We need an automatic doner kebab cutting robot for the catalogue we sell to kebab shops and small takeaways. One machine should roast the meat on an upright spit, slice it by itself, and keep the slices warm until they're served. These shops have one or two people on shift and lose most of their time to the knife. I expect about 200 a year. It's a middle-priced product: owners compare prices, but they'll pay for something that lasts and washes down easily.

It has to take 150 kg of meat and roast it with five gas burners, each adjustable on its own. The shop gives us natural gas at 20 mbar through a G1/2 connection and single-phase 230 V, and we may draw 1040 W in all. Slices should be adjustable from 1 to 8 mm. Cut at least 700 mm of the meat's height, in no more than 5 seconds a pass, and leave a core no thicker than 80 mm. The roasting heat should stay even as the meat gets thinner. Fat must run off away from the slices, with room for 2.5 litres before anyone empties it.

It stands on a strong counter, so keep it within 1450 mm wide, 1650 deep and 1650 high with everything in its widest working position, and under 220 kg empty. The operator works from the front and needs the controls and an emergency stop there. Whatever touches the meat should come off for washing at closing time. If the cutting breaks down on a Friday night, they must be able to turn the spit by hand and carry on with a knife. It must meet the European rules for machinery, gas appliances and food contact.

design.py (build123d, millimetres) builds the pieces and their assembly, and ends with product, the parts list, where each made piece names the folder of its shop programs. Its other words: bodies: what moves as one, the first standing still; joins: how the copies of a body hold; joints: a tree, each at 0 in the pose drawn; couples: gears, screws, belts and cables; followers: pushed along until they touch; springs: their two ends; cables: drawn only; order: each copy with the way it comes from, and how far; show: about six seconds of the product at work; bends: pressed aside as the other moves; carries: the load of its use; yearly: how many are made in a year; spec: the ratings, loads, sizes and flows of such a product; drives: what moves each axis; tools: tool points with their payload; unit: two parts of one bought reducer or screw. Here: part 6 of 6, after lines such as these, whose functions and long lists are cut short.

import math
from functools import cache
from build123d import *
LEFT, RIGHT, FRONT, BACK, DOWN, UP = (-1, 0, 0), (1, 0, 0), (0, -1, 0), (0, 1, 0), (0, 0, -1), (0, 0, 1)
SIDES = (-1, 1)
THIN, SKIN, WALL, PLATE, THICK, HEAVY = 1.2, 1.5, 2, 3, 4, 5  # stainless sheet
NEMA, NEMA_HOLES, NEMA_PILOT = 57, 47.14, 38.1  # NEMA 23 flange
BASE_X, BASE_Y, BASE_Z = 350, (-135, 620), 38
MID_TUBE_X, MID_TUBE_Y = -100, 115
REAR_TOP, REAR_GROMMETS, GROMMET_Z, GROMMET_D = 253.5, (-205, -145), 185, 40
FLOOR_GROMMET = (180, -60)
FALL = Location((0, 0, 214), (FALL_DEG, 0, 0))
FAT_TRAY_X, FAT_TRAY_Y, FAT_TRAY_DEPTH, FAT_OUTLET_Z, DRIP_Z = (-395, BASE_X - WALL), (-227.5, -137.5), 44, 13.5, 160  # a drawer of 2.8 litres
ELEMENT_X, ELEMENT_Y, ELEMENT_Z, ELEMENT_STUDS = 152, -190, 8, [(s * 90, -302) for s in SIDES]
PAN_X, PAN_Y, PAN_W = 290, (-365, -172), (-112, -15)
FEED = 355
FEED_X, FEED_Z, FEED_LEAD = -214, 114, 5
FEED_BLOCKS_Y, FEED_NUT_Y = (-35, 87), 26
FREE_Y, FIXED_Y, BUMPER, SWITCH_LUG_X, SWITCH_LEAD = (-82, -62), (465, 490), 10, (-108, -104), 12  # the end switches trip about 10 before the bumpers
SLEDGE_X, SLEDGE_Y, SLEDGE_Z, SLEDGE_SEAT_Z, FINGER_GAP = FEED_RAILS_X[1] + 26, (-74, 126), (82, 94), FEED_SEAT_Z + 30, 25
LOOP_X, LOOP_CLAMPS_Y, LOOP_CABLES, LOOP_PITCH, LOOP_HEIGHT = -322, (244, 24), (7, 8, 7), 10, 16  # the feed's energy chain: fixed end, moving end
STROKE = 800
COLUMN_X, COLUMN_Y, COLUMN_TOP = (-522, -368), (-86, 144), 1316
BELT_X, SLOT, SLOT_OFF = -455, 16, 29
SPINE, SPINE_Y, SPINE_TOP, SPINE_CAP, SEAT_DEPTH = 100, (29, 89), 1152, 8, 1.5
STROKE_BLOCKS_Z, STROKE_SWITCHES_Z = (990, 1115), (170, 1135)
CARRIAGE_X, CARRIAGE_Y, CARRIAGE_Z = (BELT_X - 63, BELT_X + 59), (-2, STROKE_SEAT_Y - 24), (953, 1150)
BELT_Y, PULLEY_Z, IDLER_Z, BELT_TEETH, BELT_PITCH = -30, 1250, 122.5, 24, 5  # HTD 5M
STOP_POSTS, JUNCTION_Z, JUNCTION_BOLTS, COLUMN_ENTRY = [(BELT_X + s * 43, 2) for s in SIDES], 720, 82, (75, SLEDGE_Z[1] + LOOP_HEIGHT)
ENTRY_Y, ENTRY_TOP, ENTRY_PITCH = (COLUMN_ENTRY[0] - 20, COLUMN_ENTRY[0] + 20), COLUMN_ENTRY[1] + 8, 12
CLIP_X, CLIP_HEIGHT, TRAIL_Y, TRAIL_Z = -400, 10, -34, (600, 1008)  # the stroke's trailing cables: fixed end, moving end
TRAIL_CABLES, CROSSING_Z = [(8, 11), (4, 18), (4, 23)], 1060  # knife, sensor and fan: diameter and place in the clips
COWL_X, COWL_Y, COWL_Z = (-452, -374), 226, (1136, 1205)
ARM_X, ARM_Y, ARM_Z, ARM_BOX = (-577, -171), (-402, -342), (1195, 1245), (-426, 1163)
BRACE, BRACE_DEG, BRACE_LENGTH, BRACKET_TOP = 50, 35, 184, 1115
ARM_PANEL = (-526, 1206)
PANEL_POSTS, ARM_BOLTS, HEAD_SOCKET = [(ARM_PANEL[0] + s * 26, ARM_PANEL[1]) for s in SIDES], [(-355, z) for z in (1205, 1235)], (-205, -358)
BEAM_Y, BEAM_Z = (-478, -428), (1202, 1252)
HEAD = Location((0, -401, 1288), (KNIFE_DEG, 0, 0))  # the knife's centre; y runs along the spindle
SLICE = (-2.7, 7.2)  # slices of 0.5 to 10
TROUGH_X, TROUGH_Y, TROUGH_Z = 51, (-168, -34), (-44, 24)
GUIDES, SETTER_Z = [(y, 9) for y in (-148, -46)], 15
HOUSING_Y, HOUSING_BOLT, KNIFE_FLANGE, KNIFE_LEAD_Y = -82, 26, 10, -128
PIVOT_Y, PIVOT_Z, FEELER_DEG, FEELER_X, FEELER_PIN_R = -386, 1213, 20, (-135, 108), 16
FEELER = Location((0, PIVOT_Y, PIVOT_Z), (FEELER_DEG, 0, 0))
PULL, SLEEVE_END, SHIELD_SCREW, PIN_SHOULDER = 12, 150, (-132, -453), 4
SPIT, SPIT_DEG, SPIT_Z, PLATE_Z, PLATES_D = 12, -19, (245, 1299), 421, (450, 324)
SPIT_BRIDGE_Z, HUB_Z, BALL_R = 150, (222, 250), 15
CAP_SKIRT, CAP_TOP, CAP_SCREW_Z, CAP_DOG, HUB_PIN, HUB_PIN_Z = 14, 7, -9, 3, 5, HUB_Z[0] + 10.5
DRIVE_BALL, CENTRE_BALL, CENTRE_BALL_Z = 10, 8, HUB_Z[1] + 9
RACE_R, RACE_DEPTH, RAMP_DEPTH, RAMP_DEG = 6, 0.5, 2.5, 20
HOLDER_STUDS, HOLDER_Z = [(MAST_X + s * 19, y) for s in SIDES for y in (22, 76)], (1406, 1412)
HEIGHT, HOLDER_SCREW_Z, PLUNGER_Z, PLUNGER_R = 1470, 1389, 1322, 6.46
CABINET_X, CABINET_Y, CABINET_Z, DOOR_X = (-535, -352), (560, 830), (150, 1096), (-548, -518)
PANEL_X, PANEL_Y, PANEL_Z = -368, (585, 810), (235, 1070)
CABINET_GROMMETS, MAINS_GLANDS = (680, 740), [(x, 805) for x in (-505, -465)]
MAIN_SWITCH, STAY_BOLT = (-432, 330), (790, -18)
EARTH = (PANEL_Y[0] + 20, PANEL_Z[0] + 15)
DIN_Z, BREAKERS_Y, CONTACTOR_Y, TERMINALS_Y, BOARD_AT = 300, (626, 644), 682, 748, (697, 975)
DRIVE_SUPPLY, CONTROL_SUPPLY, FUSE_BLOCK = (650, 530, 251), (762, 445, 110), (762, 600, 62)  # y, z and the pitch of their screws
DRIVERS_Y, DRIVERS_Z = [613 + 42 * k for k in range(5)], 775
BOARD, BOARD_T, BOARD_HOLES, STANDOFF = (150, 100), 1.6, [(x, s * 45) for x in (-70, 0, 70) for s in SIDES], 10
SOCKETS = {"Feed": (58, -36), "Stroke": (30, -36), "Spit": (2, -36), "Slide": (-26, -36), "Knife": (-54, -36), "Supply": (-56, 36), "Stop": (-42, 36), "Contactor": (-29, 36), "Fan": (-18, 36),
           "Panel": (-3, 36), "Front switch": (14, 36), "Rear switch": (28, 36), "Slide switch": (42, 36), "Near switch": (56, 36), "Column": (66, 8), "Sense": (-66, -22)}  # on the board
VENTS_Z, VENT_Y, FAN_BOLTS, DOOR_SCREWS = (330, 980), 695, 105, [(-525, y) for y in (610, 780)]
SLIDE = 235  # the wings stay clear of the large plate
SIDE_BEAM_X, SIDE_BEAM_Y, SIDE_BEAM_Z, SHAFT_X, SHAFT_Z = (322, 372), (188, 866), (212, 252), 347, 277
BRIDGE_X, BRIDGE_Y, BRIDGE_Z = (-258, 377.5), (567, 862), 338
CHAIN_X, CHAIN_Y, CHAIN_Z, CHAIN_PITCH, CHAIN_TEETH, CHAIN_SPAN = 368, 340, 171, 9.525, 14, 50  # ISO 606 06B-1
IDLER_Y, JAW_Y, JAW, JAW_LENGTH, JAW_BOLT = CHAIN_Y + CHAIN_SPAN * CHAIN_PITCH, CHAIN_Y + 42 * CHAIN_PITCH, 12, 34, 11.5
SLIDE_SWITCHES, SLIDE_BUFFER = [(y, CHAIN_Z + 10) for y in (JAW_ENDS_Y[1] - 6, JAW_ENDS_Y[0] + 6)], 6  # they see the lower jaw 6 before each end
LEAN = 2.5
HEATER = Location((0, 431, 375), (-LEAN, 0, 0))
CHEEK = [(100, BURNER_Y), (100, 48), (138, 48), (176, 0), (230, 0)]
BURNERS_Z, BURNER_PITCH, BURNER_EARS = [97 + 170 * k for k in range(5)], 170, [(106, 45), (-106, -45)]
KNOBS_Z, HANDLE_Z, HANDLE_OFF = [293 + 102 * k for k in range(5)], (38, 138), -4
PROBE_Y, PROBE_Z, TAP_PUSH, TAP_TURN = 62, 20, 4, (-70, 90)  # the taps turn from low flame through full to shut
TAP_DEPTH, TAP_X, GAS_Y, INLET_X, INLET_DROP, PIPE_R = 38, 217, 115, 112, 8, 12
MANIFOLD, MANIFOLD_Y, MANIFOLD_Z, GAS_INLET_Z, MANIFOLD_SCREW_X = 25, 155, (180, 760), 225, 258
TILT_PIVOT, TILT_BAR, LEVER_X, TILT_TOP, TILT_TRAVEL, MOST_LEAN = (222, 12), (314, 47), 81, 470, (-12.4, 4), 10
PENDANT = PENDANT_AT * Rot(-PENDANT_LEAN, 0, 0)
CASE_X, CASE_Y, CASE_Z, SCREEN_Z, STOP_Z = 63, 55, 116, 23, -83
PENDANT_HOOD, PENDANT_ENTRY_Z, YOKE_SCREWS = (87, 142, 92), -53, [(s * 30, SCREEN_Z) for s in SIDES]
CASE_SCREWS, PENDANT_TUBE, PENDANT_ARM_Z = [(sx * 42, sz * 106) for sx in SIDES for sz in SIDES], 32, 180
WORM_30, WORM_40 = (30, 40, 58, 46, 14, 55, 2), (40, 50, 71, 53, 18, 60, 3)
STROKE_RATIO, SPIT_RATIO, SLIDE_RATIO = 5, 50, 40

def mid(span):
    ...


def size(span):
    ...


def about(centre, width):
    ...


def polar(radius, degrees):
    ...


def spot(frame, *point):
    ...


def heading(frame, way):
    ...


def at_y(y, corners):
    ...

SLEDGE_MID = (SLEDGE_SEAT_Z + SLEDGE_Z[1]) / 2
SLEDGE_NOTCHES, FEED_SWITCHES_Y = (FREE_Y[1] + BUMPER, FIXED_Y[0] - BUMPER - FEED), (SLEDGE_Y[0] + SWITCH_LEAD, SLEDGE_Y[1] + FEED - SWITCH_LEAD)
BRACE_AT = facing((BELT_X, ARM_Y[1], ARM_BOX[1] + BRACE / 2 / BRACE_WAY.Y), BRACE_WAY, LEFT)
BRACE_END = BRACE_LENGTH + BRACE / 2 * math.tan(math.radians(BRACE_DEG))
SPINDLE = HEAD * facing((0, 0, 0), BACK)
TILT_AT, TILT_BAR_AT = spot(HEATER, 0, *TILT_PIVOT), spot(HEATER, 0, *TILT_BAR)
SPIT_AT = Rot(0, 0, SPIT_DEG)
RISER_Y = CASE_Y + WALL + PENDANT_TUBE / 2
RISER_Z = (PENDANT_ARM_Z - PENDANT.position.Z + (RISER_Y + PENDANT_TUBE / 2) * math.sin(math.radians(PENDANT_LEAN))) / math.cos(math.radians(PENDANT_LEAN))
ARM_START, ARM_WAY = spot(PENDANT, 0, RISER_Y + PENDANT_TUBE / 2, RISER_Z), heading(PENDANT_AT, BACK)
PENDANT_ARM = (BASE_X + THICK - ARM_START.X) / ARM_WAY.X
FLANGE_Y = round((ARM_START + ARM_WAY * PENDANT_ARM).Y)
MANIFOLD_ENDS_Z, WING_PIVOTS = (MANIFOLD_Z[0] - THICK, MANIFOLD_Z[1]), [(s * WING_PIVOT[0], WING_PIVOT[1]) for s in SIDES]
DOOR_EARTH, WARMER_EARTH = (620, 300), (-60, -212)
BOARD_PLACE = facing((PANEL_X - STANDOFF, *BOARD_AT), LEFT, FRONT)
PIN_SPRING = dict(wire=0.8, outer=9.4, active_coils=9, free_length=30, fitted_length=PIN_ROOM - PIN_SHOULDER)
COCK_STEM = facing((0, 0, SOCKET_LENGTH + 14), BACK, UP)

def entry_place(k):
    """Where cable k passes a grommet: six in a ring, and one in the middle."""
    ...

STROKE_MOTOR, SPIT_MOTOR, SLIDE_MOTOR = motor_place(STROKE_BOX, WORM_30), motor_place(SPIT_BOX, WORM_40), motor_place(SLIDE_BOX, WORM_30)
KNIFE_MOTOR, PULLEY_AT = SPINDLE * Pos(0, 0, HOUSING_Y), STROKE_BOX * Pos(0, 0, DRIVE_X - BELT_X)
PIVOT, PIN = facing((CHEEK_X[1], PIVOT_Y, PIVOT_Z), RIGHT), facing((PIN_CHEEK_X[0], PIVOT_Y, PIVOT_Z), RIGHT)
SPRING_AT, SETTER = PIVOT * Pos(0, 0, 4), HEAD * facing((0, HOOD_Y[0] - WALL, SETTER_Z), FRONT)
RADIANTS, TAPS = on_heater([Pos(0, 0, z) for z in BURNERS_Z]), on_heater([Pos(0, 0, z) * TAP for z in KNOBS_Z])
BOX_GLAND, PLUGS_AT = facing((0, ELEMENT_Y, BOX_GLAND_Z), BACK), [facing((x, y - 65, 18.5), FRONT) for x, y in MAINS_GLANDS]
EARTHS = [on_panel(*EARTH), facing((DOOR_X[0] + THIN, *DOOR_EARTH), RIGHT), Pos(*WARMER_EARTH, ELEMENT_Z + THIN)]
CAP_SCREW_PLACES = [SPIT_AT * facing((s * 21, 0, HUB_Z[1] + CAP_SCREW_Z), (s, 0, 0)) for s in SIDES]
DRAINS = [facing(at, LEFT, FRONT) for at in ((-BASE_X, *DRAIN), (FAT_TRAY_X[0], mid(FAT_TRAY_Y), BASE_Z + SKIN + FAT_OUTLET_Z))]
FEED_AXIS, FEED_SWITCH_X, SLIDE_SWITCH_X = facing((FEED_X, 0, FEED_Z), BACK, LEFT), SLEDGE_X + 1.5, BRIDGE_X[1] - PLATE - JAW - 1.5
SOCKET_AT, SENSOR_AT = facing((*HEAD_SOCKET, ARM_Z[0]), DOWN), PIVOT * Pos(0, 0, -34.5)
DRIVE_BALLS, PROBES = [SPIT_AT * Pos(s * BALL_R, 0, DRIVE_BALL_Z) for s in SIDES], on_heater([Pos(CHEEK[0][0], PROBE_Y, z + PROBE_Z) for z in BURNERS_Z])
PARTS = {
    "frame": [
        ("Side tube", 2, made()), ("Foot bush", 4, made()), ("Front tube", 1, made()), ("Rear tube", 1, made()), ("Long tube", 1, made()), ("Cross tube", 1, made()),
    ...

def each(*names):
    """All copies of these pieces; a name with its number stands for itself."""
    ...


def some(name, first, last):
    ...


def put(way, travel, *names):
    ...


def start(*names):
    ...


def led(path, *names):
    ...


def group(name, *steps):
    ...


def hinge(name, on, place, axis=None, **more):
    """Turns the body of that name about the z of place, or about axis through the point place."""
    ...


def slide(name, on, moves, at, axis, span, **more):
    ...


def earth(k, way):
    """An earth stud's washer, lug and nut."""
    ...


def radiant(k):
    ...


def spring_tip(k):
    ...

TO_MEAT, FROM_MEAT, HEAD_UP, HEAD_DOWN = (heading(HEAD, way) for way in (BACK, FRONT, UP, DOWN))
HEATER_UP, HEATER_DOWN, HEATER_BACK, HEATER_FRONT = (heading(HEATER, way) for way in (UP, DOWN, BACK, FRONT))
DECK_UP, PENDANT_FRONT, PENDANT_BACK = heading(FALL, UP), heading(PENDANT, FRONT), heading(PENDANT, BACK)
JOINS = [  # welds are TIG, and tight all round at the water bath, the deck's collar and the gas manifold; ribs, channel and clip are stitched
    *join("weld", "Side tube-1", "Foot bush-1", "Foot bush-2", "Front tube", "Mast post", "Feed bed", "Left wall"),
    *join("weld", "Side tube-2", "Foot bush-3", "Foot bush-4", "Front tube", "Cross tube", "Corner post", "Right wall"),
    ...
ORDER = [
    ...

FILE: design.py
    # cabinet
    group("cabinet", start("Cabinet"), put(LEFT, 200, "Stay nut"), group("mounting panel", start("Mounting panel"), put(RIGHT, 30, "Board spacer", "Earth stud-1")), put(LEFT, 200, "@mounting panel"),
          put(UP, 20, "Cabinet top"), put(DOWN, 20, "Cabinet floor"), put(RIGHT, 10, "Cabinet grommet"), *earth(1, LEFT),
          put(DOWN, 20, "Gland-1", "Gland-2"), put(UP, 20, "Gland nut-1", "Gland nut-2"),
          put(LEFT, 180, "Stepper driver", "Knife driver", "Drive supply", "Control supply", "Fuse block", "Top-hat rail"), put(LEFT, 30, "Device screw", "Rail screw"),
          put(LEFT, 180, "Breaker-1", "Contactor", "Terminals", "Main board"), put(LEFT, 180, "Breaker-2"), put(LEFT, 30, "Board screw"), put(LEFT, 150, "Switch body"), put(BACK, 30, "Switch handle")),
    put(LEFT, 60, "@cabinet"), put(FRONT, 30, "Cabinet bolt"), put(BACK, 15, "Cabinet nut"), put(RIGHT, 20, "Stay bolt"),
    group("door", start("Cabinet door"), put(LEFT, 15, "Earth stud-2"), *earth(2, RIGHT), put(LEFT, 60, "Cabinet fan", "Exit filter"), put(LEFT, 30, "Cabinet fan screw"), put(RIGHT, 40, "Door gasket")), put(LEFT, 60, "@door"),
    put(UP, 20, "Door screw-1", "Door screw-2"), put(DOWN, 20, "Door screw-3", "Door screw-4"), put(LEFT, 100, "Mains plug-1"), put(BACK, 200, "Mains plug-2"),
    # bridge and heater
    group("guide", start("Guide shaft"), group("front block", start("Bush block-1"), put(FRONT, 90, "Ball bushing-1"), put(DOWN, 10, "Bushing screw-1")), put(FRONT, 500, "@front block"),
          group("rear block", start("Bush block-2"), put(BACK, 90, "Ball bushing-2"), put(DOWN, 10, "Bushing screw-2")), put(BACK, 120, "@rear block")),
    put(FRONT, 10, "Slide buffer-1"), put(UP, 60, "@guide"), put(FRONT, 30, "Guide shaft screw-1"), put(BACK, 30, "Guide shaft screw-2"),
    put(RIGHT, 15, "Track shoe"), group("jaw", start("Chain jaw-1"), put(UP, 20, "Chain pin")), led([(0, 0, -9), (30, 0, 0)], "@jaw"), put(RIGHT, 30, "Chain jaw-2"),
    group("bridge", start("Bridge"), put(DOWN, 200, "Bridge channel"), put(RIGHT, 20, *some("Sheet screw", 9, 11)), put(UP, 20, "Tilt stop"), put(UP, 60, "Tilt stand"), put(UP, 20, "Tilt nut"), put(UP, 90, "Tilt screw"), led([(0, 0, -47), (0, 60, 0)], "Tilt stop nut")),
    put(UP, 180, "@bridge"), put(UP, 30, "Bridge bolt"), led([(30, 0, 0), (0, -100, 0)], *some("Shoe screw", 1, 2)), put(RIGHT, 30, *some("Shoe screw", 3, 4)), put(RIGHT, 20, "Jaw screw"),
    group("rear cover", start("Rear wall"), put(UP, 20, "Rear sill"), put(BACK, 10, "Base grommet")), led([(0, 205, 0), (-9, 0, 0), (0, 0, -25), (0, 260, 0)], "@rear cover"), put(BACK, 20, "Rear screw"),
    group("heater", start("Heater bottom"), put(HEATER_DOWN, 80, "Tilt lever"), put(UP, 40, "Tilt bar"), put(HEATER_UP, 20, "Heater left", "Heater right"),
          group("burner frame", start("Burner frame"), put(HEATER_FRONT, 20, "Burner rib")), put(HEATER_UP, 900, "@burner frame"), put(HEATER_UP, 20, "Heater top"),
          led([(-20, 0, 0), HEATER_FRONT * 90], "Thermocouple"), led([(25, 0, 0), HEATER_BACK * 160], "Probe nut"),
          put(heading(TAPS[0], UP), 20, "Pull handle"), led([heading(TAPS[0], DOWN) * 45, HEATER_BACK * 260], "Handle screw"),
          group("gas train", start("Manifold"), put(HEATER_DOWN, 30, "Manifold end-1"), put(HEATER_UP, 30, "Manifold end-2"), put(HEATER_BACK, 20, "Gas inlet"), put(HEATER_FRONT, 40, "Gas tap", "Tap plug")),
          led([(-70, 0, 0), HEATER_BACK * 140], "@gas train"), put(HEATER_BACK, 20, "Manifold screw"), put(heading(TAPS[0], UP), 30, "Gas knob"),
          led([(-8, 0, 0), HEATER_BACK * 120], "Middle pipe"), led([(-8, 0, 0), HEATER_BACK * 120], "Long pipe", "Short pipe", "Straight pipe"),
          led([(-8, 0, 0), HEATER_BACK * 70, HEATER_UP * 50, HEATER_BACK * 100], *radiant(1)),
          *[led([(-8, 0, 0), HEATER_BACK * 140], *radiant(k)) for k in range(2, 6)], put(HEATER_BACK, 20, "Radiant screw"),
          led([HEATER_BACK * 45, HEATER_UP * 80, HEATER_BACK * 150], "Heater back"), put(HEATER_BACK, 20, "Heater back screw"), put(HEATER_FRONT, 40, "Wing lock nut"), put(HEATER_FRONT, 40, "Wing spring"), put(HEATER_FRONT, 60, "Left wing", "Right wing"),
          put(HEATER_DOWN, 20, "Wing pivot-1", "Wing pivot-2"), put(HEATER_UP, 20, "Wing pivot-3", "Wing pivot-4")),
    put(FRONT, 160, "@heater"), put(RIGHT, 220, "Tilt pin"), put(UP, 20, "Tilt clip"),
    # head
    group("cradle", start("Trough"), put(LEFT, 20, "Beam cap-1"), put(RIGHT, 20, "Beam cap-2"), put(LEFT, 20, "Left beam"), put(DOWN, 20, "Shield pad"), put(RIGHT, 20, "Right beam"), put(LEFT, 20, "Left cheek"), put(RIGHT, 20, "Right cheek"), put(FROM_MEAT, 20, "Setter nut"),
          put(LEFT, 20, "Pivot sleeve"), put(RIGHT, 40, "Stop pin"), put(RIGHT, 20, "Pivot outer ring-1", "Pivot inner ring-1"), put(RIGHT, 50, "Feeler pivot"),
          put(LEFT, 40, "Pivot outer ring-2", "Pivot inner ring-2"),  # pressed on both rings at once
          put(LEFT, 30, "Pivot clip"), put(LEFT, 30, "Sensor magnet"), put(LEFT, 30, "Angle sensor"), put(BACK, 10, "Sensor screw"), put(LEFT, 10, "Sensor plug")),
    put(RIGHT, 90, "@cradle"), put(RIGHT, 30, "Cradle screw"), put(RIGHT, 40, "Feeler spring"),
    group("lever", start("Feeler lever"), put(LEFT, 20, "Spring pin")), put(RIGHT, 30, "@lever"), put(heading(FEELER, UP), 20, "Lever screw"),
    group("feeler", start("Feeler bar"), put(LEFT, 20, "Drive ear"), put(RIGHT, 20, "Pin ear")), led([(3.5, 0, 0), (0, 0, -40), (0, 60, 0)], "@feeler"), led([(9.5, 0, 0), (0, 60, 0)], "Feeler nut"),
    group("shield", start("Splash shield"), put(BACK, 20, "Shield clip")), led([(14, 0, 0), (0, 0, -260)], "@shield"), put(DOWN, 20, "Thumbscrew-3"),
    group("pull pin", start("Pin sleeve"), put(LEFT, 30, "Pin spring"), put(LEFT, 70, "Pull pin"), put(RIGHT, 30, "Pin nut"), put(RIGHT, 20, "Ball knob")), put(RIGHT, 30, "@pull pin"),
    group("cutter", start("Motor hood"), put(FROM_MEAT, 20, "Hood end"), put(TO_MEAT, 20, "Knife plate"), put(LEFT, 10, "Cover pin-1"), put(RIGHT, 10, "Cover pin-2"),
          group("spindle", start("Spindle housing"), put(TO_MEAT, 30, "Spindle outer ring-1", "Spindle inner ring-1"), put(TO_MEAT, 20, "Spindle seal"),
                put(TO_MEAT, 70, "Spindle"),  # a tube from behind backs the inner ring
                put(FROM_MEAT, 40, "Spindle outer ring-2", "Spindle inner ring-2"),  # pressed on both rings at once
                put(FROM_MEAT, 30, "Spindle clip"), put(TO_MEAT, 20, "Drive pin-1"),
                put(FROM_MEAT, 30, "Knife motor", "Knife rotor"), put(FROM_MEAT, 20, "Knife motor screw"), put(HEAD_DOWN, 45, "Spindle screw")),
          led([FROM_MEAT * 26, HEAD_DOWN * 100], "@spindle"), put(TO_MEAT, 20, "Housing screw")),
    put(HEAD_UP, 90, "@cutter"),
    *[step for k, way in enumerate((LEFT, LEFT, RIGHT, RIGHT), 1) for step in (group(f"guide screw {k}", start(f"Guide screw-{k}"), put(-Vector(way), 12, f"Guide spring-{k}")), put(way, 12, f"@guide screw {k}"))],
    put(FROM_MEAT, 40, "Thickness screw"), put(LEFT, 12, "Thickness clip"), put(TO_MEAT, 20, "Knife"), put(TO_MEAT, 20, "Knife screw"), put(TO_MEAT, 40, "Knife cover"),
    put(LEFT, 10, "Thumbscrew-1"), put(RIGHT, 10, "Thumbscrew-2"), put(DOWN, 20, "Head plug"),
    # holder, spit and trays
    put(UP, 20, "Holder stud"), group("holder", start("Holder plate"), put(UP, 50, "Holder sleeve")), put(UP, 50, "@holder"), put(UP, 20, "Stud strip"), put(UP, 20, "Dome nut"),
    group("spit", start("Spit seat"), put(DOWN, 40, "Seat insert"), put(UP, 20, *some("Drive pin", 2, 3)), put(UP, 20, "Spit bar"), put(UP, 1060, "Spit tube"), put(UP, 900, "Spit flange"), put(UP, 20, "Spit tip")), led([(0, 0, 22), (0, -120, 0)], "@spit"),
    group("plunger", start("Plunger"), put(DOWN, 20, "Plunger bush")), put(UP, 130, "@plunger"), put(RIGHT, 20, "Wing screw"), put(heading(SPIT_AT, RIGHT), 240, "Large plate"), led([(0, 0, 3), heading(SPIT_AT, LEFT) * 180], "Small plate"),
    group("fat tray", start("Fat tray"), put(LEFT, 40, "Drain socket-2"), put(LEFT, 20, "Drain cock-2", "Cock plug-2")), put(LEFT, size(FAT_TRAY_X), "@fat tray"),
    put(DECK_UP, 120, "Meat pan"), put(DECK_UP, 120, "Strainer"), group("tray", start("Flared tray"), put(-DECK_UP, 20, "Tray hook", "Tray peg")),
    {**led([heading(FALL, FRONT) * 5.5, DECK_UP * 60], "@tray"), "turn": {"at": list(spot(FALL, 0, -148, PAN_W[1])), "axis": RIGHT, "angle": -1.5}}, put(DECK_UP, 40, "Pan lid"),
]

PULLEY_TURN, SPROCKET_TURN = 360 / (BELT_TEETH * BELT_PITCH), 360 / (CHAIN_TEETH * CHAIN_PITCH)  # degrees a millimetre
TILT, CAP_FREED = (LEAN - MOST_LEAN, LEAN), {f"cap screw {k}": 360 * (CAP_DOG + 0.5) for k in (1, 2)}
JOINTS = [
    slide("feed", "frame", "column", (FEED_X, FEED_NUT_Y, SLEDGE_Z[0]), BACK, (0, FEED)),
    hinge("feed screw", "frame", (FEED_X, FIXED_Y[0], FEED_Z), BACK),
    slide("stroke", "column", "carriage", (BELT_X, SPINE_Y[0] - 10, mid(STROKE_BLOCKS_Z)), UP, (-STROKE, 0)),
    hinge("stroke pulley", "column", PULLEY_AT.position, RIGHT), hinge("stroke idler", "column", (BELT_X, BELT_Y, IDLER_Z), RIGHT), hinge("stroke rotor", "column", STROKE_MOTOR),
    slide("slice", "carriage", "cutter", spot(HEAD, 0, *GUIDES[0]), TO_MEAT, SLICE),
    hinge("thickness screw", "cutter", SETTER.position, TO_MEAT, range=[360 * s for s in SLICE]),
    hinge("knife", "cutter", SPINDLE),
    hinge("feeler", "carriage", PIVOT, range=[-2 * FEELER_DEG, 0]),
    slide("pull pin", "carriage", "pull pin", PIN.position, RIGHT, (0, PULL)),
    hinge("spit", "frame", Pos(0, 0, SPIT_BRIDGE_Z)), hinge("spit rotor", "frame", SPIT_MOTOR),
    # For cutting by hand: with its set screws out, the cap is turned a quarter turn; the drive balls sink, and the spit turns alone on its centre ball
    hinge("hub cap", "spit", Pos(0, 0, HUB_Z[1]), holds_by=["Hub cap screw-1", "Hub-1"], after=CAP_FREED),
    *[slide(f"drive ball {k}", "hub cap", f"drive ball {k}", place.position, UP, (-RAMP_DEPTH, 0)) for k, place in enumerate(DRIVE_BALLS, 1)],
    hinge("hand turn", "hub cap", Pos(0, 0, CENTRE_BALL_Z), lifts_off=True, holds_by=["Drive ball-1", "Seat insert-1"], after={**CAP_FREED, "hub cap": 90}),
    *[{**hinge(f"cap screw {k}", "hub cap", place, range=[0, 8 * 360]), "type": "screw", "pitch": 1, "comes_out": True} for k, place in enumerate(CAP_SCREW_PLACES, 1)],
    slide("holder", "frame", "plunger", (0, 0, HOLDER_Z[0]), UP, (0, 110), comes_out=True, holds_by=["Wing screw-1", "Plunger-1"]),
    slide("heater slide", "frame", "bridge", (SHAFT_X, BRIDGE_Y[0], SHAFT_Z), BACK, (-SLIDE, 0)),
    hinge("slide sprocket", "frame", (CHAIN_X, CHAIN_Y, CHAIN_Z), RIGHT), hinge("slide idler", "frame", (CHAIN_X, IDLER_Y, CHAIN_Z), RIGHT), hinge("slide rotor", "frame", SLIDE_MOTOR),
    {"name": "tilt screw", "type": "screw", "on": "bridge", "moves": "tilt screw", "at": [0, TILT_BAR_AT.Y, TILT_TOP], "axis": UP, "pitch": 1.5, "range": [360 * z / 1.5 for z in TILT_TRAVEL]},
    {**hinge("tilt", "bridge", TILT_AT, RIGHT, range=TILT), "moves": "heater"},
    hinge("left wing", "heater", HEATER * Pos(*WING_PIVOTS[0], 0), range=[-12, 155], holds_by=["Wing spring-1", "Left wing-1"]),
    hinge("right wing", "heater", HEATER * Pos(*WING_PIVOTS[1], 0), range=[-155, 12], holds_by=["Wing spring-2", "Right wing-1"]),
    *[{**hinge(f"tap {k}", "heater", place), "type": "turn-slide", "range": {"slide": [-TAP_PUSH, 0], "turn": list(TAP_TURN)}} for k, place in enumerate(TAPS, 1)],
    slide("fat tray", "frame", "fat tray", (-BASE_X, mid(FAT_TRAY_Y), BASE_Z + SKIN), LEFT, (0, size(FAT_TRAY_X)), comes_out=True),
    *[hinge(name, on, place * COCK_STEM, range=[0, 90]) for name, on, place in zip(("bath cock", "fat cock"), ("frame", "fat tray"), DRAINS)],
]
SHARED = {"trail": ("column", "carriage"), "keys": ("stroke pulley", "slide sprocket"), "drains": ("frame", "fat tray"), "cock plugs": ("bath cock", "fat cock"),
          "sheet screws": ["frame"] * 6 + ["carriage"] * 2 + ["bridge"] * 3, "drive pins": ("knife", "hand turn", "hand turn"), "thumbscrews": ("cutter", "cutter", "carriage"),
          "drive balls": ("drive ball 1", "drive ball 2"), "cap screws": ("cap screw 1", "cap screw 2"), "taps": [f"tap {k + 1}" for k in range(len(TAPS))]}  # the body of each copy
BODIES = {body: each(*[row[0] for row in rows]) for body, rows in PARTS.items() if body not in SHARED}
for kind, bodies in SHARED.items():
    for k, body in enumerate(bodies, 1):
        BODIES.setdefault(body, []).extend(f"{row[0]}-{k}" for row in PARTS[kind])


def run(body, *corners):
    return body, [Vector(c) for c in corners]


def cable(d, finish, *runs):
    """Straight runs with bends of 3.5 diameters; from one body's run to the next it hangs free."""
    through = []
    for body, corners in runs:
        legs = [b - a for a, b in zip(corners, corners[1:])]
        stops = [(corners[0], legs[0])]
        room = [leg.length * (0.49 if 0 < k < len(legs) - 1 else 0.9) for k, leg in enumerate(legs)]
        for corner, before, after, *rooms in zip(corners[1:], legs, legs[1:], room, room[1:]):
            bend = min(3.5 * d, *rooms)
            stops += [(corner - before.normalized() * bend, before), (corner + after.normalized() * bend, after)]
        through += [[body, list(at), list(way.normalized())] for at, way in stops + [(corners[-1], legs[-1])]]
    return {"d": d, "finish": finish, "through": through}


def link(d, finish, *corners):
    return cable(d, finish, run("frame", *corners))


def from_driver(k, z, lane):
    return [(PANEL_X - 75, DRIVERS_Y[k], DRIVERS_Z + z), (lane, DRIVERS_Y[k], DRIVERS_Z + z)]


def from_socket(name, lane):
    at = spot(BOARD_PLACE, *SOCKETS[name], BOARD_T)
    return [at, Vector(lane, at.Y, at.Z)]


def to_base(start, way, place, through=True):
    """Down the cabinet and through its grommet and the base's; way 0 takes power, way 1 signals."""
    side, up = entry_place(place)
    x, y, z, lane = REAR_GROMMETS[way] + side, CABINET_GROMMETS[way] + side, GROMMET_Z + up, Vector(start[-1])
    return [*start, (lane.X, lane.Y, 262), (lane.X, y, z), (x, y, z), *[(x, BASE_Y[1] - 50, z)] * through]


def to_column(finish, start, k, *onward):
    """The feed's energy chain lies along the left wall, clamped at both ends; k is the cable's place in it."""
    x, y, z = LOOP_X + LOOP_PITCH * (1 - k), COLUMN_ENTRY[0] + ENTRY_PITCH * (1 - k), COLUMN_ENTRY[1]
    return cable(LOOP_CABLES[k], finish, run("frame", *start, (x, 440, GROMMET_Z), (x, LOOP_CLAMPS_Y[0] - 14, GROMMET_Z)),
                 run("column", (x, LOOP_CLAMPS_Y[1] - 14, z), (x, y, z), (RISE_X, y, z), (RISE_X, y, z + 55), *onward))


def chain_side(x):
    return cable(4, BLACK, *[run(body, *[(x, y - off, z) for off in offs]) for body, y, z, offs in zip(("frame", "column"), LOOP_CLAMPS_Y, (GROMMET_Z, COLUMN_ENTRY[1]), ((12, 14), (14, 12)))])


def to_head(k, finish, start, drop, *onward):
    """A trailing cable: its loop hangs beside the spine between two clips; it crosses between the belt's runs, and leaves in the left bracket side's window."""
    (d, place), y, slot, z = TRAIL_CABLES[k], SPINE_Y[1] + THICK + CLIP_HEIGHT / 2, BELT_X - SLOT_OFF, CROSSING_Z + (-8, 1, 7)[k]
    x, off = CLIP_X + place, Vector(0, *polar((-6, 3, 9)[k], 90 - BRACE_DEG))
    return cable(d, finish, run("column", *at_y(y, [*start, (x, drop), (x, TRAIL_Z[0] - 10)])),
                 run("carriage", (x, TRAIL_Y, TRAIL_Z[1] - 10), (x, TRAIL_Y, z), (slot, TRAIL_Y, z), (slot, COLUMN_Y[0] - 28, z), spot(BRACE_AT, 0, 0, BRACE_END + 15) + off, spot(BRACE_AT, 0, 0, -25) + off, *onward))


def to_pendant(name, place, side, *onward):
    entry = Vector(BASE_X, FLANGE_Y + 3, PENDANT_ARM_Z + side)
    inside = [spot(PENDANT, *c) for c in ((side, RISER_Y, RISER_Z), (side, RISER_Y, PENDANT_ENTRY_Z), *onward)]
    return link(5, GREY, *to_base(from_socket(name, SIGNAL_LANE), 1, place), entry + Vector(-110, 90, 0), entry + Vector(-30, 12, 0), entry + Vector(12, -5, 0),
                ARM_START + ARM_WAY * (PENDANT_ARM - 70) + Vector(0, 0, side), ARM_START + ARM_WAY * 60 + heading(PENDANT, RIGHT) * side, *inside)


def from_lug(k, reach=30):
    return [spot(EARTHS[k], 0, -y, 2.8) for y in (15, 15 + reach)]


def probe_lead(k):
    x, low, high = 172 + 4 * k, KNOBS_Z[k] - 30, BURNERS_Z[k] + PROBE_Z
    corners = (TAP_X, GAS_Y, low + 19), (TAP_X, GAS_Y, low), (x, 100, low), (x, 100, high), (135, 100, high), (135, PROBE_Y, high), (CHEEK[0][0] + 16, PROBE_Y, high)
    return cable(2, "copper", run("heater", *[spot(HEATER, *c) for c in corners]))


# Electrics
# 230 V, 2.2 A (5 A peak): plug 1, main switch, breaker 1, terminals; from there the control supply and, through the contactor, the drive supply.
# 230 V, 2.8 A: plug 2, main switch, breaker 2, the fused terminal, the heating plate with its thermostat and thermal fuse. Both breakers part both poles, and trip at 30 mA to earth.
# Earth: a stud with lock washer, lug and nut on the mounting panel, on the door and in the element box. The leads are 1.5 m long
# 48 V, 21 A: drive supply, fuse block, five drivers; the knife's 10 A peak and the steppers' 8 A fit together.
#   Stepper drivers 1 to 4 (5.6 A peak, 5 A fuses) run feed, stroke, spit and slide by a 4 x 1 mm2 cable each, and report their alarm to the board.
#   The knife driver (12 A, 15 A fuse) runs the knife motor and reads its Hall sensors by a chain cable of 3 x 1.5 and 5 x 0.25 mm2, the junction box, the head socket and its plug.
#   It reports speed and alarm: the controller stops stroke and feed when the knife slows.
# 24 V, 2.2 A: control supply to the board's Supply socket; from the board the touch panel, three fans, six end switches, brake and contactor coil.
# 5 V, 0.5 A: the board's converter; controller, stroke encoder and feeler angle sensor.
# The Column socket reaches the junction box, and from it the brake, the encoder, both stroke switches, the cowl fan, the arm fan and the angle sensor.
# The stop button has two channels. One lies in the 24 V feed of contactor coil, brake and the knife driver's run input: it cuts the drives, closes the brake and brakes the knife.
#   The controller reads the other, and opens the same two outputs. By the Sense socket it watches the 48 V: it closes the brake when that fails, and finds a welded contactor.
# Where the feed has brought the shield over the meat plate, the controller ends the stroke above the plate.
# Each burner's thermocouple stands in its flame, and holds its tap's safety valve open.
BLACK, GREY, RED = "black rubber", "grey plastic", "#c0281e plastic"
EARTH_GREEN = "#9fb52a plastic"
POWER_LANE, SIGNAL_LANE, RISE_X, DIN_X, DIN_TOP, DIN_FOOT = -472, -490, -400, PANEL_X - 20, DIN_Z + 42, DIN_Z - 42
SUPPLY_FOOT, FUSES_TOP, CONTROL_Z = DRIVE_SUPPLY[1] - 120, FUSE_BLOCK[1] + 25, about(CONTROL_SUPPLY[1], 97)
JUNCTION_FOOT, JUNCTION_TOP, SWITCH_FACE = JUNCTION_Z - 35, JUNCTION_Z + 35, CABINET_Y[1] - THIN - 42
CABLES = [
    *[link(8, BLACK, plug.position, (x, y, plug.position.Z), (x, y, 205), (MAIN_SWITCH[0] + 11 * s, y, 260), (MAIN_SWITCH[0] + 11 * s, y, MAIN_SWITCH[1] - 24))
      for plug, (x, y), s in zip(PLUGS_AT, MAINS_GLANDS, SIDES)],
    *[link(5, BLACK, (x, SWITCH_FACE, MAIN_SWITCH[1]), (x, 762, MAIN_SWITCH[1]), (x, 762, z), (DIN_X, end, z), (DIN_X, end, DIN_FOOT))
      for x, z, end in zip((MAIN_SWITCH[0] - 10, MAIN_SWITCH[0] + 6), (200, 210), BREAKERS_Y)],

    *[link(5, BLACK, (DIN_X, y, DIN_TOP), (DIN_X, y, z), (DIN_X, end, z), (DIN_X, end, DIN_TOP)) for y, z, end in zip(BREAKERS_Y, (DIN_TOP + 44, DIN_TOP + 32), (TERMINALS_Y - 16, TERMINALS_Y - 28))],
    link(5, BLACK, (DIN_X, TERMINALS_Y - 28, DIN_FOOT), (DIN_X, TERMINALS_Y - 28, DIN_FOOT - 34), (DIN_X, CONTACTOR_Y, DIN_FOOT - 34), (DIN_X, CONTACTOR_Y, DIN_FOOT)),
    link(5, BLACK, (DIN_X + 7, CONTACTOR_Y, DIN_TOP), (DIN_X + 7, CONTACTOR_Y, SUPPLY_FOOT)),
    link(5, BLACK, (DIN_X, TERMINALS_Y, DIN_TOP), (DIN_X, TERMINALS_Y, CONTROL_Z[0])),
    link(3, EARTH_GREEN, (DIN_X, TERMINALS_Y - 6, DIN_FOOT), (DIN_X, TERMINALS_Y - 6, DIN_FOOT - 22), (DIN_X - 10, EARTH[0] + 90, EARTH[1] - 60), *from_lug(0)[::-1]),
    link(3, EARTH_GREEN, *from_lug(1, 110), (-470, 610, 165), (-440, 700, 215), (DIN_X - 12, TERMINALS_Y + 4, 215), (DIN_X - 12, TERMINALS_Y + 4, DIN_FOOT)),
    link(3, EARTH_GREEN, *from_lug(2, 25), (WARMER_EARTH[0], WARMER_EARTH[1] - 40, BASE_Z - 8)),
    link(7, BLACK, *to_base([(DIN_X, TERMINALS_Y + 12, DIN_TOP), (DIN_X, TERMINALS_Y + 12, DIN_TOP + 45), (-452, TERMINALS_Y + 12, DIN_TOP + 45)], 0, 1), (FLOOR_GROMMET[0], 300, 165), (*FLOOR_GROMMET, 165),
         (*FLOOR_GROMMET, 16), (0, -120, BOX_GLAND.position.Z), (0, ELEMENT_Y - 16, BOX_GLAND.position.Z), (0, ELEMENT_STUDS[0][1] + 65, BASE_Z - 4)),
    link(6, RED, (DIN_X, DRIVE_SUPPLY[0] + 57.5, FUSE_BLOCK[1]), (DIN_X, FUSE_BLOCK[0] - 30, FUSE_BLOCK[1])),
    *[link(5, RED, *from_driver(k, -8, -465), (-465, DRIVERS_Y[k], 705), (DIN_X, FUSE_BLOCK[0] - 22 + 9 * k, 675), (DIN_X, FUSE_BLOCK[0] - 22 + 9 * k, FUSES_TOP)) for k in range(5)],
    link(3, RED, *from_socket("Sense", -452), (-452, 800, 880), (-452, 800, 700), (DIN_X, FUSE_BLOCK[0] + 24, 665), (DIN_X, FUSE_BLOCK[0] + 24, FUSES_TOP)),
    *[link(4, GREY, *from_socket(name, -460), *from_driver(k, 30, -460)[::-1]) for k, name in enumerate(("Feed", "Stroke", "Spit", "Slide", "Knife"))],
    link(4, RED, *from_socket("Supply", -450), (-450, 808, 900), (-450, 808, 560), (DIN_X, 785, 540), (DIN_X, 785, CONTROL_Z[1])),
    link(3, RED, *from_socket("Contactor", -480), (-480, 718, 400), (-480, CONTACTOR_Y, DIN_Z), (PANEL_X - 80, CONTACTOR_Y, DIN_Z)),
    link(3, RED, *from_socket("Fan", -520), (-520, VENT_Y + 19, VENTS_Z[0] + 45.5)),
    # motors and switches in the base
    link(6, BLACK, *to_base(from_driver(0, -34, POWER_LANE), 0, 3)[:-1], (FEED_X - 1, 585, GROMMET_Z), (FEED_X - 1, 585, FEED_Z + NEMA / 2)),
    link(6, BLACK, *to_base(from_driver(2, -34, POWER_LANE), 0, 5), (120, 300, 176), (120, WORM_40[0], 176), spot(SPIT_MOTOR, 0, 0, -55) + Vector(0, 0, NEMA / 2)),
    link(6, BLACK, *to_base(from_driver(3, -34, POWER_LANE), 0, 0), (230, 420, GROMMET_Z), spot(SLIDE_MOTOR, 0, 0, -35) - Vector(90, 0, 0), spot(SLIDE_MOTOR, 0, 0, -35) - Vector(NEMA / 2, 0, 0)),
    link(3.5, GREY, *to_base(from_socket("Front switch", SIGNAL_LANE), 1, 5), (MID_TUBE_X, 400, 150), *at_y(FEED_SWITCHES_Y[0], [(MID_TUBE_X, 125), (-68, 125), (-68, SLEDGE_MID), (FEED_SWITCH_X + 34, SLEDGE_MID)])),
    link(3.5, GREY, *to_base(from_socket("Rear switch", SIGNAL_LANE), 1, 4), *at_y(FEED_SWITCHES_Y[1], [(-60, 150), (-60, SLEDGE_MID), (FEED_SWITCH_X + 34, SLEDGE_MID)])),
    link(3.5, GREY, *to_base(from_socket("Slide switch", SIGNAL_LANE), 1, 1, through=False), (-60, 630, 232), (260, 630, 232), (280, *SLIDE_SWITCHES[0]), (SLIDE_SWITCH_X - 34, *SLIDE_SWITCHES[0])),
    link(3.5, GREY, *to_base(from_socket("Near switch", SIGNAL_LANE), 1, 6), (260, *SLIDE_SWITCHES[1]), (SLIDE_SWITCH_X - 34, *SLIDE_SWITCHES[1])),
    to_pendant("Panel", 0, 3, (3, 25, PENDANT_ENTRY_Z), (3, 25, SCREEN_Z - 59)), to_pendant("Stop", 2, -3, (-3, 30, PENDANT_ENTRY_Z), (-3, 30, STOP_Z + 13)),
    # column
    *[chain_side(LOOP_X + s * (LOOP_PITCH + 6)) for s in SIDES],
    to_column(BLACK, to_base(from_driver(1, -34, POWER_LANE), 0, 2), 0, (RISE_X, 128, 230), (RISE_X, 128, 1110), (RISE_X, 118, 1160), (RISE_X, 118, PULLEY_Z - WORM_30[0] - NEMA / 2)),
    to_column(BLACK, to_base(from_driver(4, -34, POWER_LANE), 0, 4), 1, (RISE_X, 116, 240), (-440, 112, 330), (-440, 112, JUNCTION_FOOT)),
    to_column(GREY, to_base(from_socket("Column", SIGNAL_LANE), 1, 3), 2, (RISE_X, 104, 260), (-424, 110, 360), (-424, 110, JUNCTION_FOOT)),
    *[cable(3.5, GREY, run("column", (BELT_X, CARRIAGE_Y[1] + 35.5, z), (BELT_X, 106, z), (BELT_X, 106, end))) for z, end in zip(STROKE_SWITCHES_Z, (JUNCTION_FOOT, JUNCTION_TOP))],
    cable(5, GREY, run("column", (-422, 110, JUNCTION_TOP), (-422, 110, PULLEY_Z - WORM_30[0] - NEMA / 2))),
    cable(3, RED, run("column", (-438, 112, JUNCTION_TOP), (-438, 112, 1090), (mid(COWL_X), 126, 1130), (mid(COWL_X), 126, mid(COWL_Z) - 10), (mid(COWL_X), COWL_Y, mid(COWL_Z) - 10))),
    # head
    to_head(0, BLACK, [(-425, JUNCTION_FOOT), (-425, JUNCTION_FOOT - 20)], JUNCTION_FOOT - 55, (-390, HEAD_SOCKET[1], ARM_Z[0] + 20), (-260, HEAD_SOCKET[1], ARM_Z[0] + 11.5), (HEAD_SOCKET[0] - 8, HEAD_SOCKET[1], ARM_Z[0] + 11.5)),
    cable(8, BLACK, run("carriage", spot(SOCKET_AT, 0, 30, 30), spot(SOCKET_AT, 0, 90, 30), (0, HEAD_SOCKET[1] - 90, BEAM_Z[0] - 2), (0, BEAM_Y[0] - 2, BEAM_Z[0] - 8)),
          run("cutter", *[spot(HEAD, 0, KNIFE_LEAD_Y, z) for z in (TROUGH_Z[0] + 4, -NEMA / 2)])),
    to_head(1, GREY, [(BELT_X + 40, JUNCTION_Z - 20)], JUNCTION_Z - 20, (-380, PIVOT_Y, PIVOT_Z), spot(SENSOR_AT, 0, 0, -25)),
    to_head(2, RED, [(BELT_X + 40, JUNCTION_Z - 10)], JUNCTION_Z - 10, (ARM_PANEL[0] + 6, -370, ARM_PANEL[1] + 13), (ARM_PANEL[0] + 6, ARM_Y[1], ARM_PANEL[1] + 13)),
    *[probe_lead(k) for k in range(len(KNOBS_Z))],
]

product = {
    "name": "Doner robot with five gas burners",
    "yearly": 200,
    "pieces": {name: spec if "bought" in spec else {"folder": name.lower().replace(" ", "_"), **spec} for rows in PARTS.values() for name, _, spec in rows},
    "bodies": BODIES,
    "joins": JOINS,
    "joints": JOINTS,
    "couples": [
        {"follows": "feed screw", "drive": "feed", "ratio": -360 / FEED_LEAD, "between": ["Ball screw-1", "Ball nut-1"], "unit": True},
        {"follows": "stroke pulley", "drive": "stroke", "ratio": PULLEY_TURN, "between": ["Drive pulley-1", "Belt clamp-1"], "belt": "Belt-1"},
        {"follows": "stroke idler", "drive": "stroke pulley", "between": ["Idler pulley-1", "Drive pulley-1"], "belt": "Belt-1"},
        {"follows": "stroke rotor", "drive": "stroke pulley", "ratio": STROKE_RATIO, "between": ["Stroke worm-1", "Stroke worm wheel-1"], "unit": True},
        {"follows": "spit rotor", "drive": "spit", "ratio": SPIT_RATIO, "between": ["Spit worm-1", "Spit worm wheel-1"], "unit": True},
        {"follows": "slide sprocket", "drive": "heater slide", "ratio": -SPROCKET_TURN, "between": ["Drive sprocket-1", "Chain jaw-1"], "belt": "Chain-1"},
        {"follows": "slide idler", "drive": "slide sprocket", "between": ["Idler sprocket-1", "Drive sprocket-1"], "belt": "Chain-1"},
        {"follows": "slide rotor", "drive": "slide sprocket", "ratio": SLIDE_RATIO, "between": ["Slide worm-1", "Slide worm wheel-1"], "unit": True},
        {"follows": "slice", "drive": "thickness screw", "ratio": 1 / 360, "between": ["Setter nut-1", "Thickness screw-1"]},
    ],
    "followers": [{"joint": "tilt", "between": ["Tilt bar-1", "Tilt screw-1"], "toward": 1}, *[{"joint": f"drive ball {k}", "between": [f"Drive ball-{k}", "Hub-1"], "toward": -1} for k in (1, 2)]],
    "bends": [["Brush-1", "Sledge-1"], ["Brush-1", "Cable duct-1"]],
    "springs": [
        {"copy": "Feeler spring-1", "from": ["carriage", spring_tip(0)], "to": ["feeler", spring_tip(1)]},
        {"copy": "Pin spring-1", "from": ["pull pin", list(spot(PIN, 0, 0, PIN_SHOULDER))], "to": ["carriage", list(spot(PIN, 0, 0, PIN_SHOULDER + PIN_SPRING["fitted_length"]))]},
    ],
    # Ratings: the motor's torque at that speed, times the gearing, times its efficiency.
    "drives": [
        {"joint": "feed", "by": ["Feed motor-1", "Feed rotor-1"], "rated": 900, "peak": 1800, "speed": 60},  # 0.8 N m, lead 5, 0.9; the driver's current is set down for a jam load of 200
        {"joint": "stroke", "by": ["Stroke motor-1", "Stroke rotor-1"], "rated": 330, "peak": 600, "speed": 200, "brake": True},  # 1.6 N m, 5:1, 0.8, radius 19.1
        {"joint": "knife", "by": ["Knife motor-1", "Knife rotor-1"], "rated": 0.4, "peak": 1.2, "speed": 18000},  # direct, 22 m/s at the edge
        {"joint": "spit", "by": ["Spit motor-1", "Spit rotor-1"], "rated": 30, "peak": 45, "speed": 36},  # 1.2 N m, 50:1, 0.5; the balls slip at about 25 under 150 kg
        {"joint": "heater slide", "by": ["Slide motor-1", "Slide rotor-1"], "rated": 500, "peak": 800, "speed": 20},  # 0.6 N m, 40:1, 0.45, radius 21.4
    ],
    "tools": [{"on": "Knife-1", "at": list(HEAD.position), "payload_kg": 2}, {"on": "Large plate-1", "at": [0, 0, PLATE_Z], "payload_kg": 150}],
    "carries": [{"on": ["Spit flange-1"], "newtons": 1470}],
    "cables": CABLES,
    "order": ORDER,
    "show": [
        {"move": {"heater slide": -140, "spit": 60}, "seconds": 1},
        {"move": {"feed": 150, "knife": 720, "feeler": -20}, "seconds": 1},
        {"move": {"stroke": -640, "knife": 3600}, "seconds": 2, "steady": True},
        {"move": {"feed": 110, "feeler": 0, "knife": 4000}, "seconds": 0.4},
        {"move": {"stroke": 0, "spit": 90, "knife": 5400}, "seconds": 1.2},
        {"move": {"feed": 0, "heater slide": 0, "spit": 150}, "seconds": 0.8},
    ],
    # Watts: 400 for drives and controls, 640 for the warmer.
    "spec": {"size": [1270, None, HEIGHT], "grams": 200000, "volts": 230, "watts": 1040, "mates": [["Gas inlet-1", "G1/2"]],
             "hot": {"Heating plate-1": 90, **dict.fromkeys(each("Radiant plaque", "Radiant screen"), 850), **dict.fromkeys(each("Thermocouple"), 600), **dict.fromkeys(each("Radiant box", "Burner frame", "Burner rib"), 300)},
             "flows": [{"of": "natural gas", "bar": 0.02, "in": list(spot(HEATER, TAP_X, MANIFOLD_Y + 80, GAS_INLET_Z)), "out": list(spot(RADIANTS[2], 90, GAS_Y, -INLET_DROP)), "bore": 2,
                        "open": {f"tap {k + 1}.turn": 0 if k == 2 else 90 for k in range(len(TAPS))}, "shut": {f"tap {k + 1}.turn": 90 for k in range(len(TAPS))}}]},
}
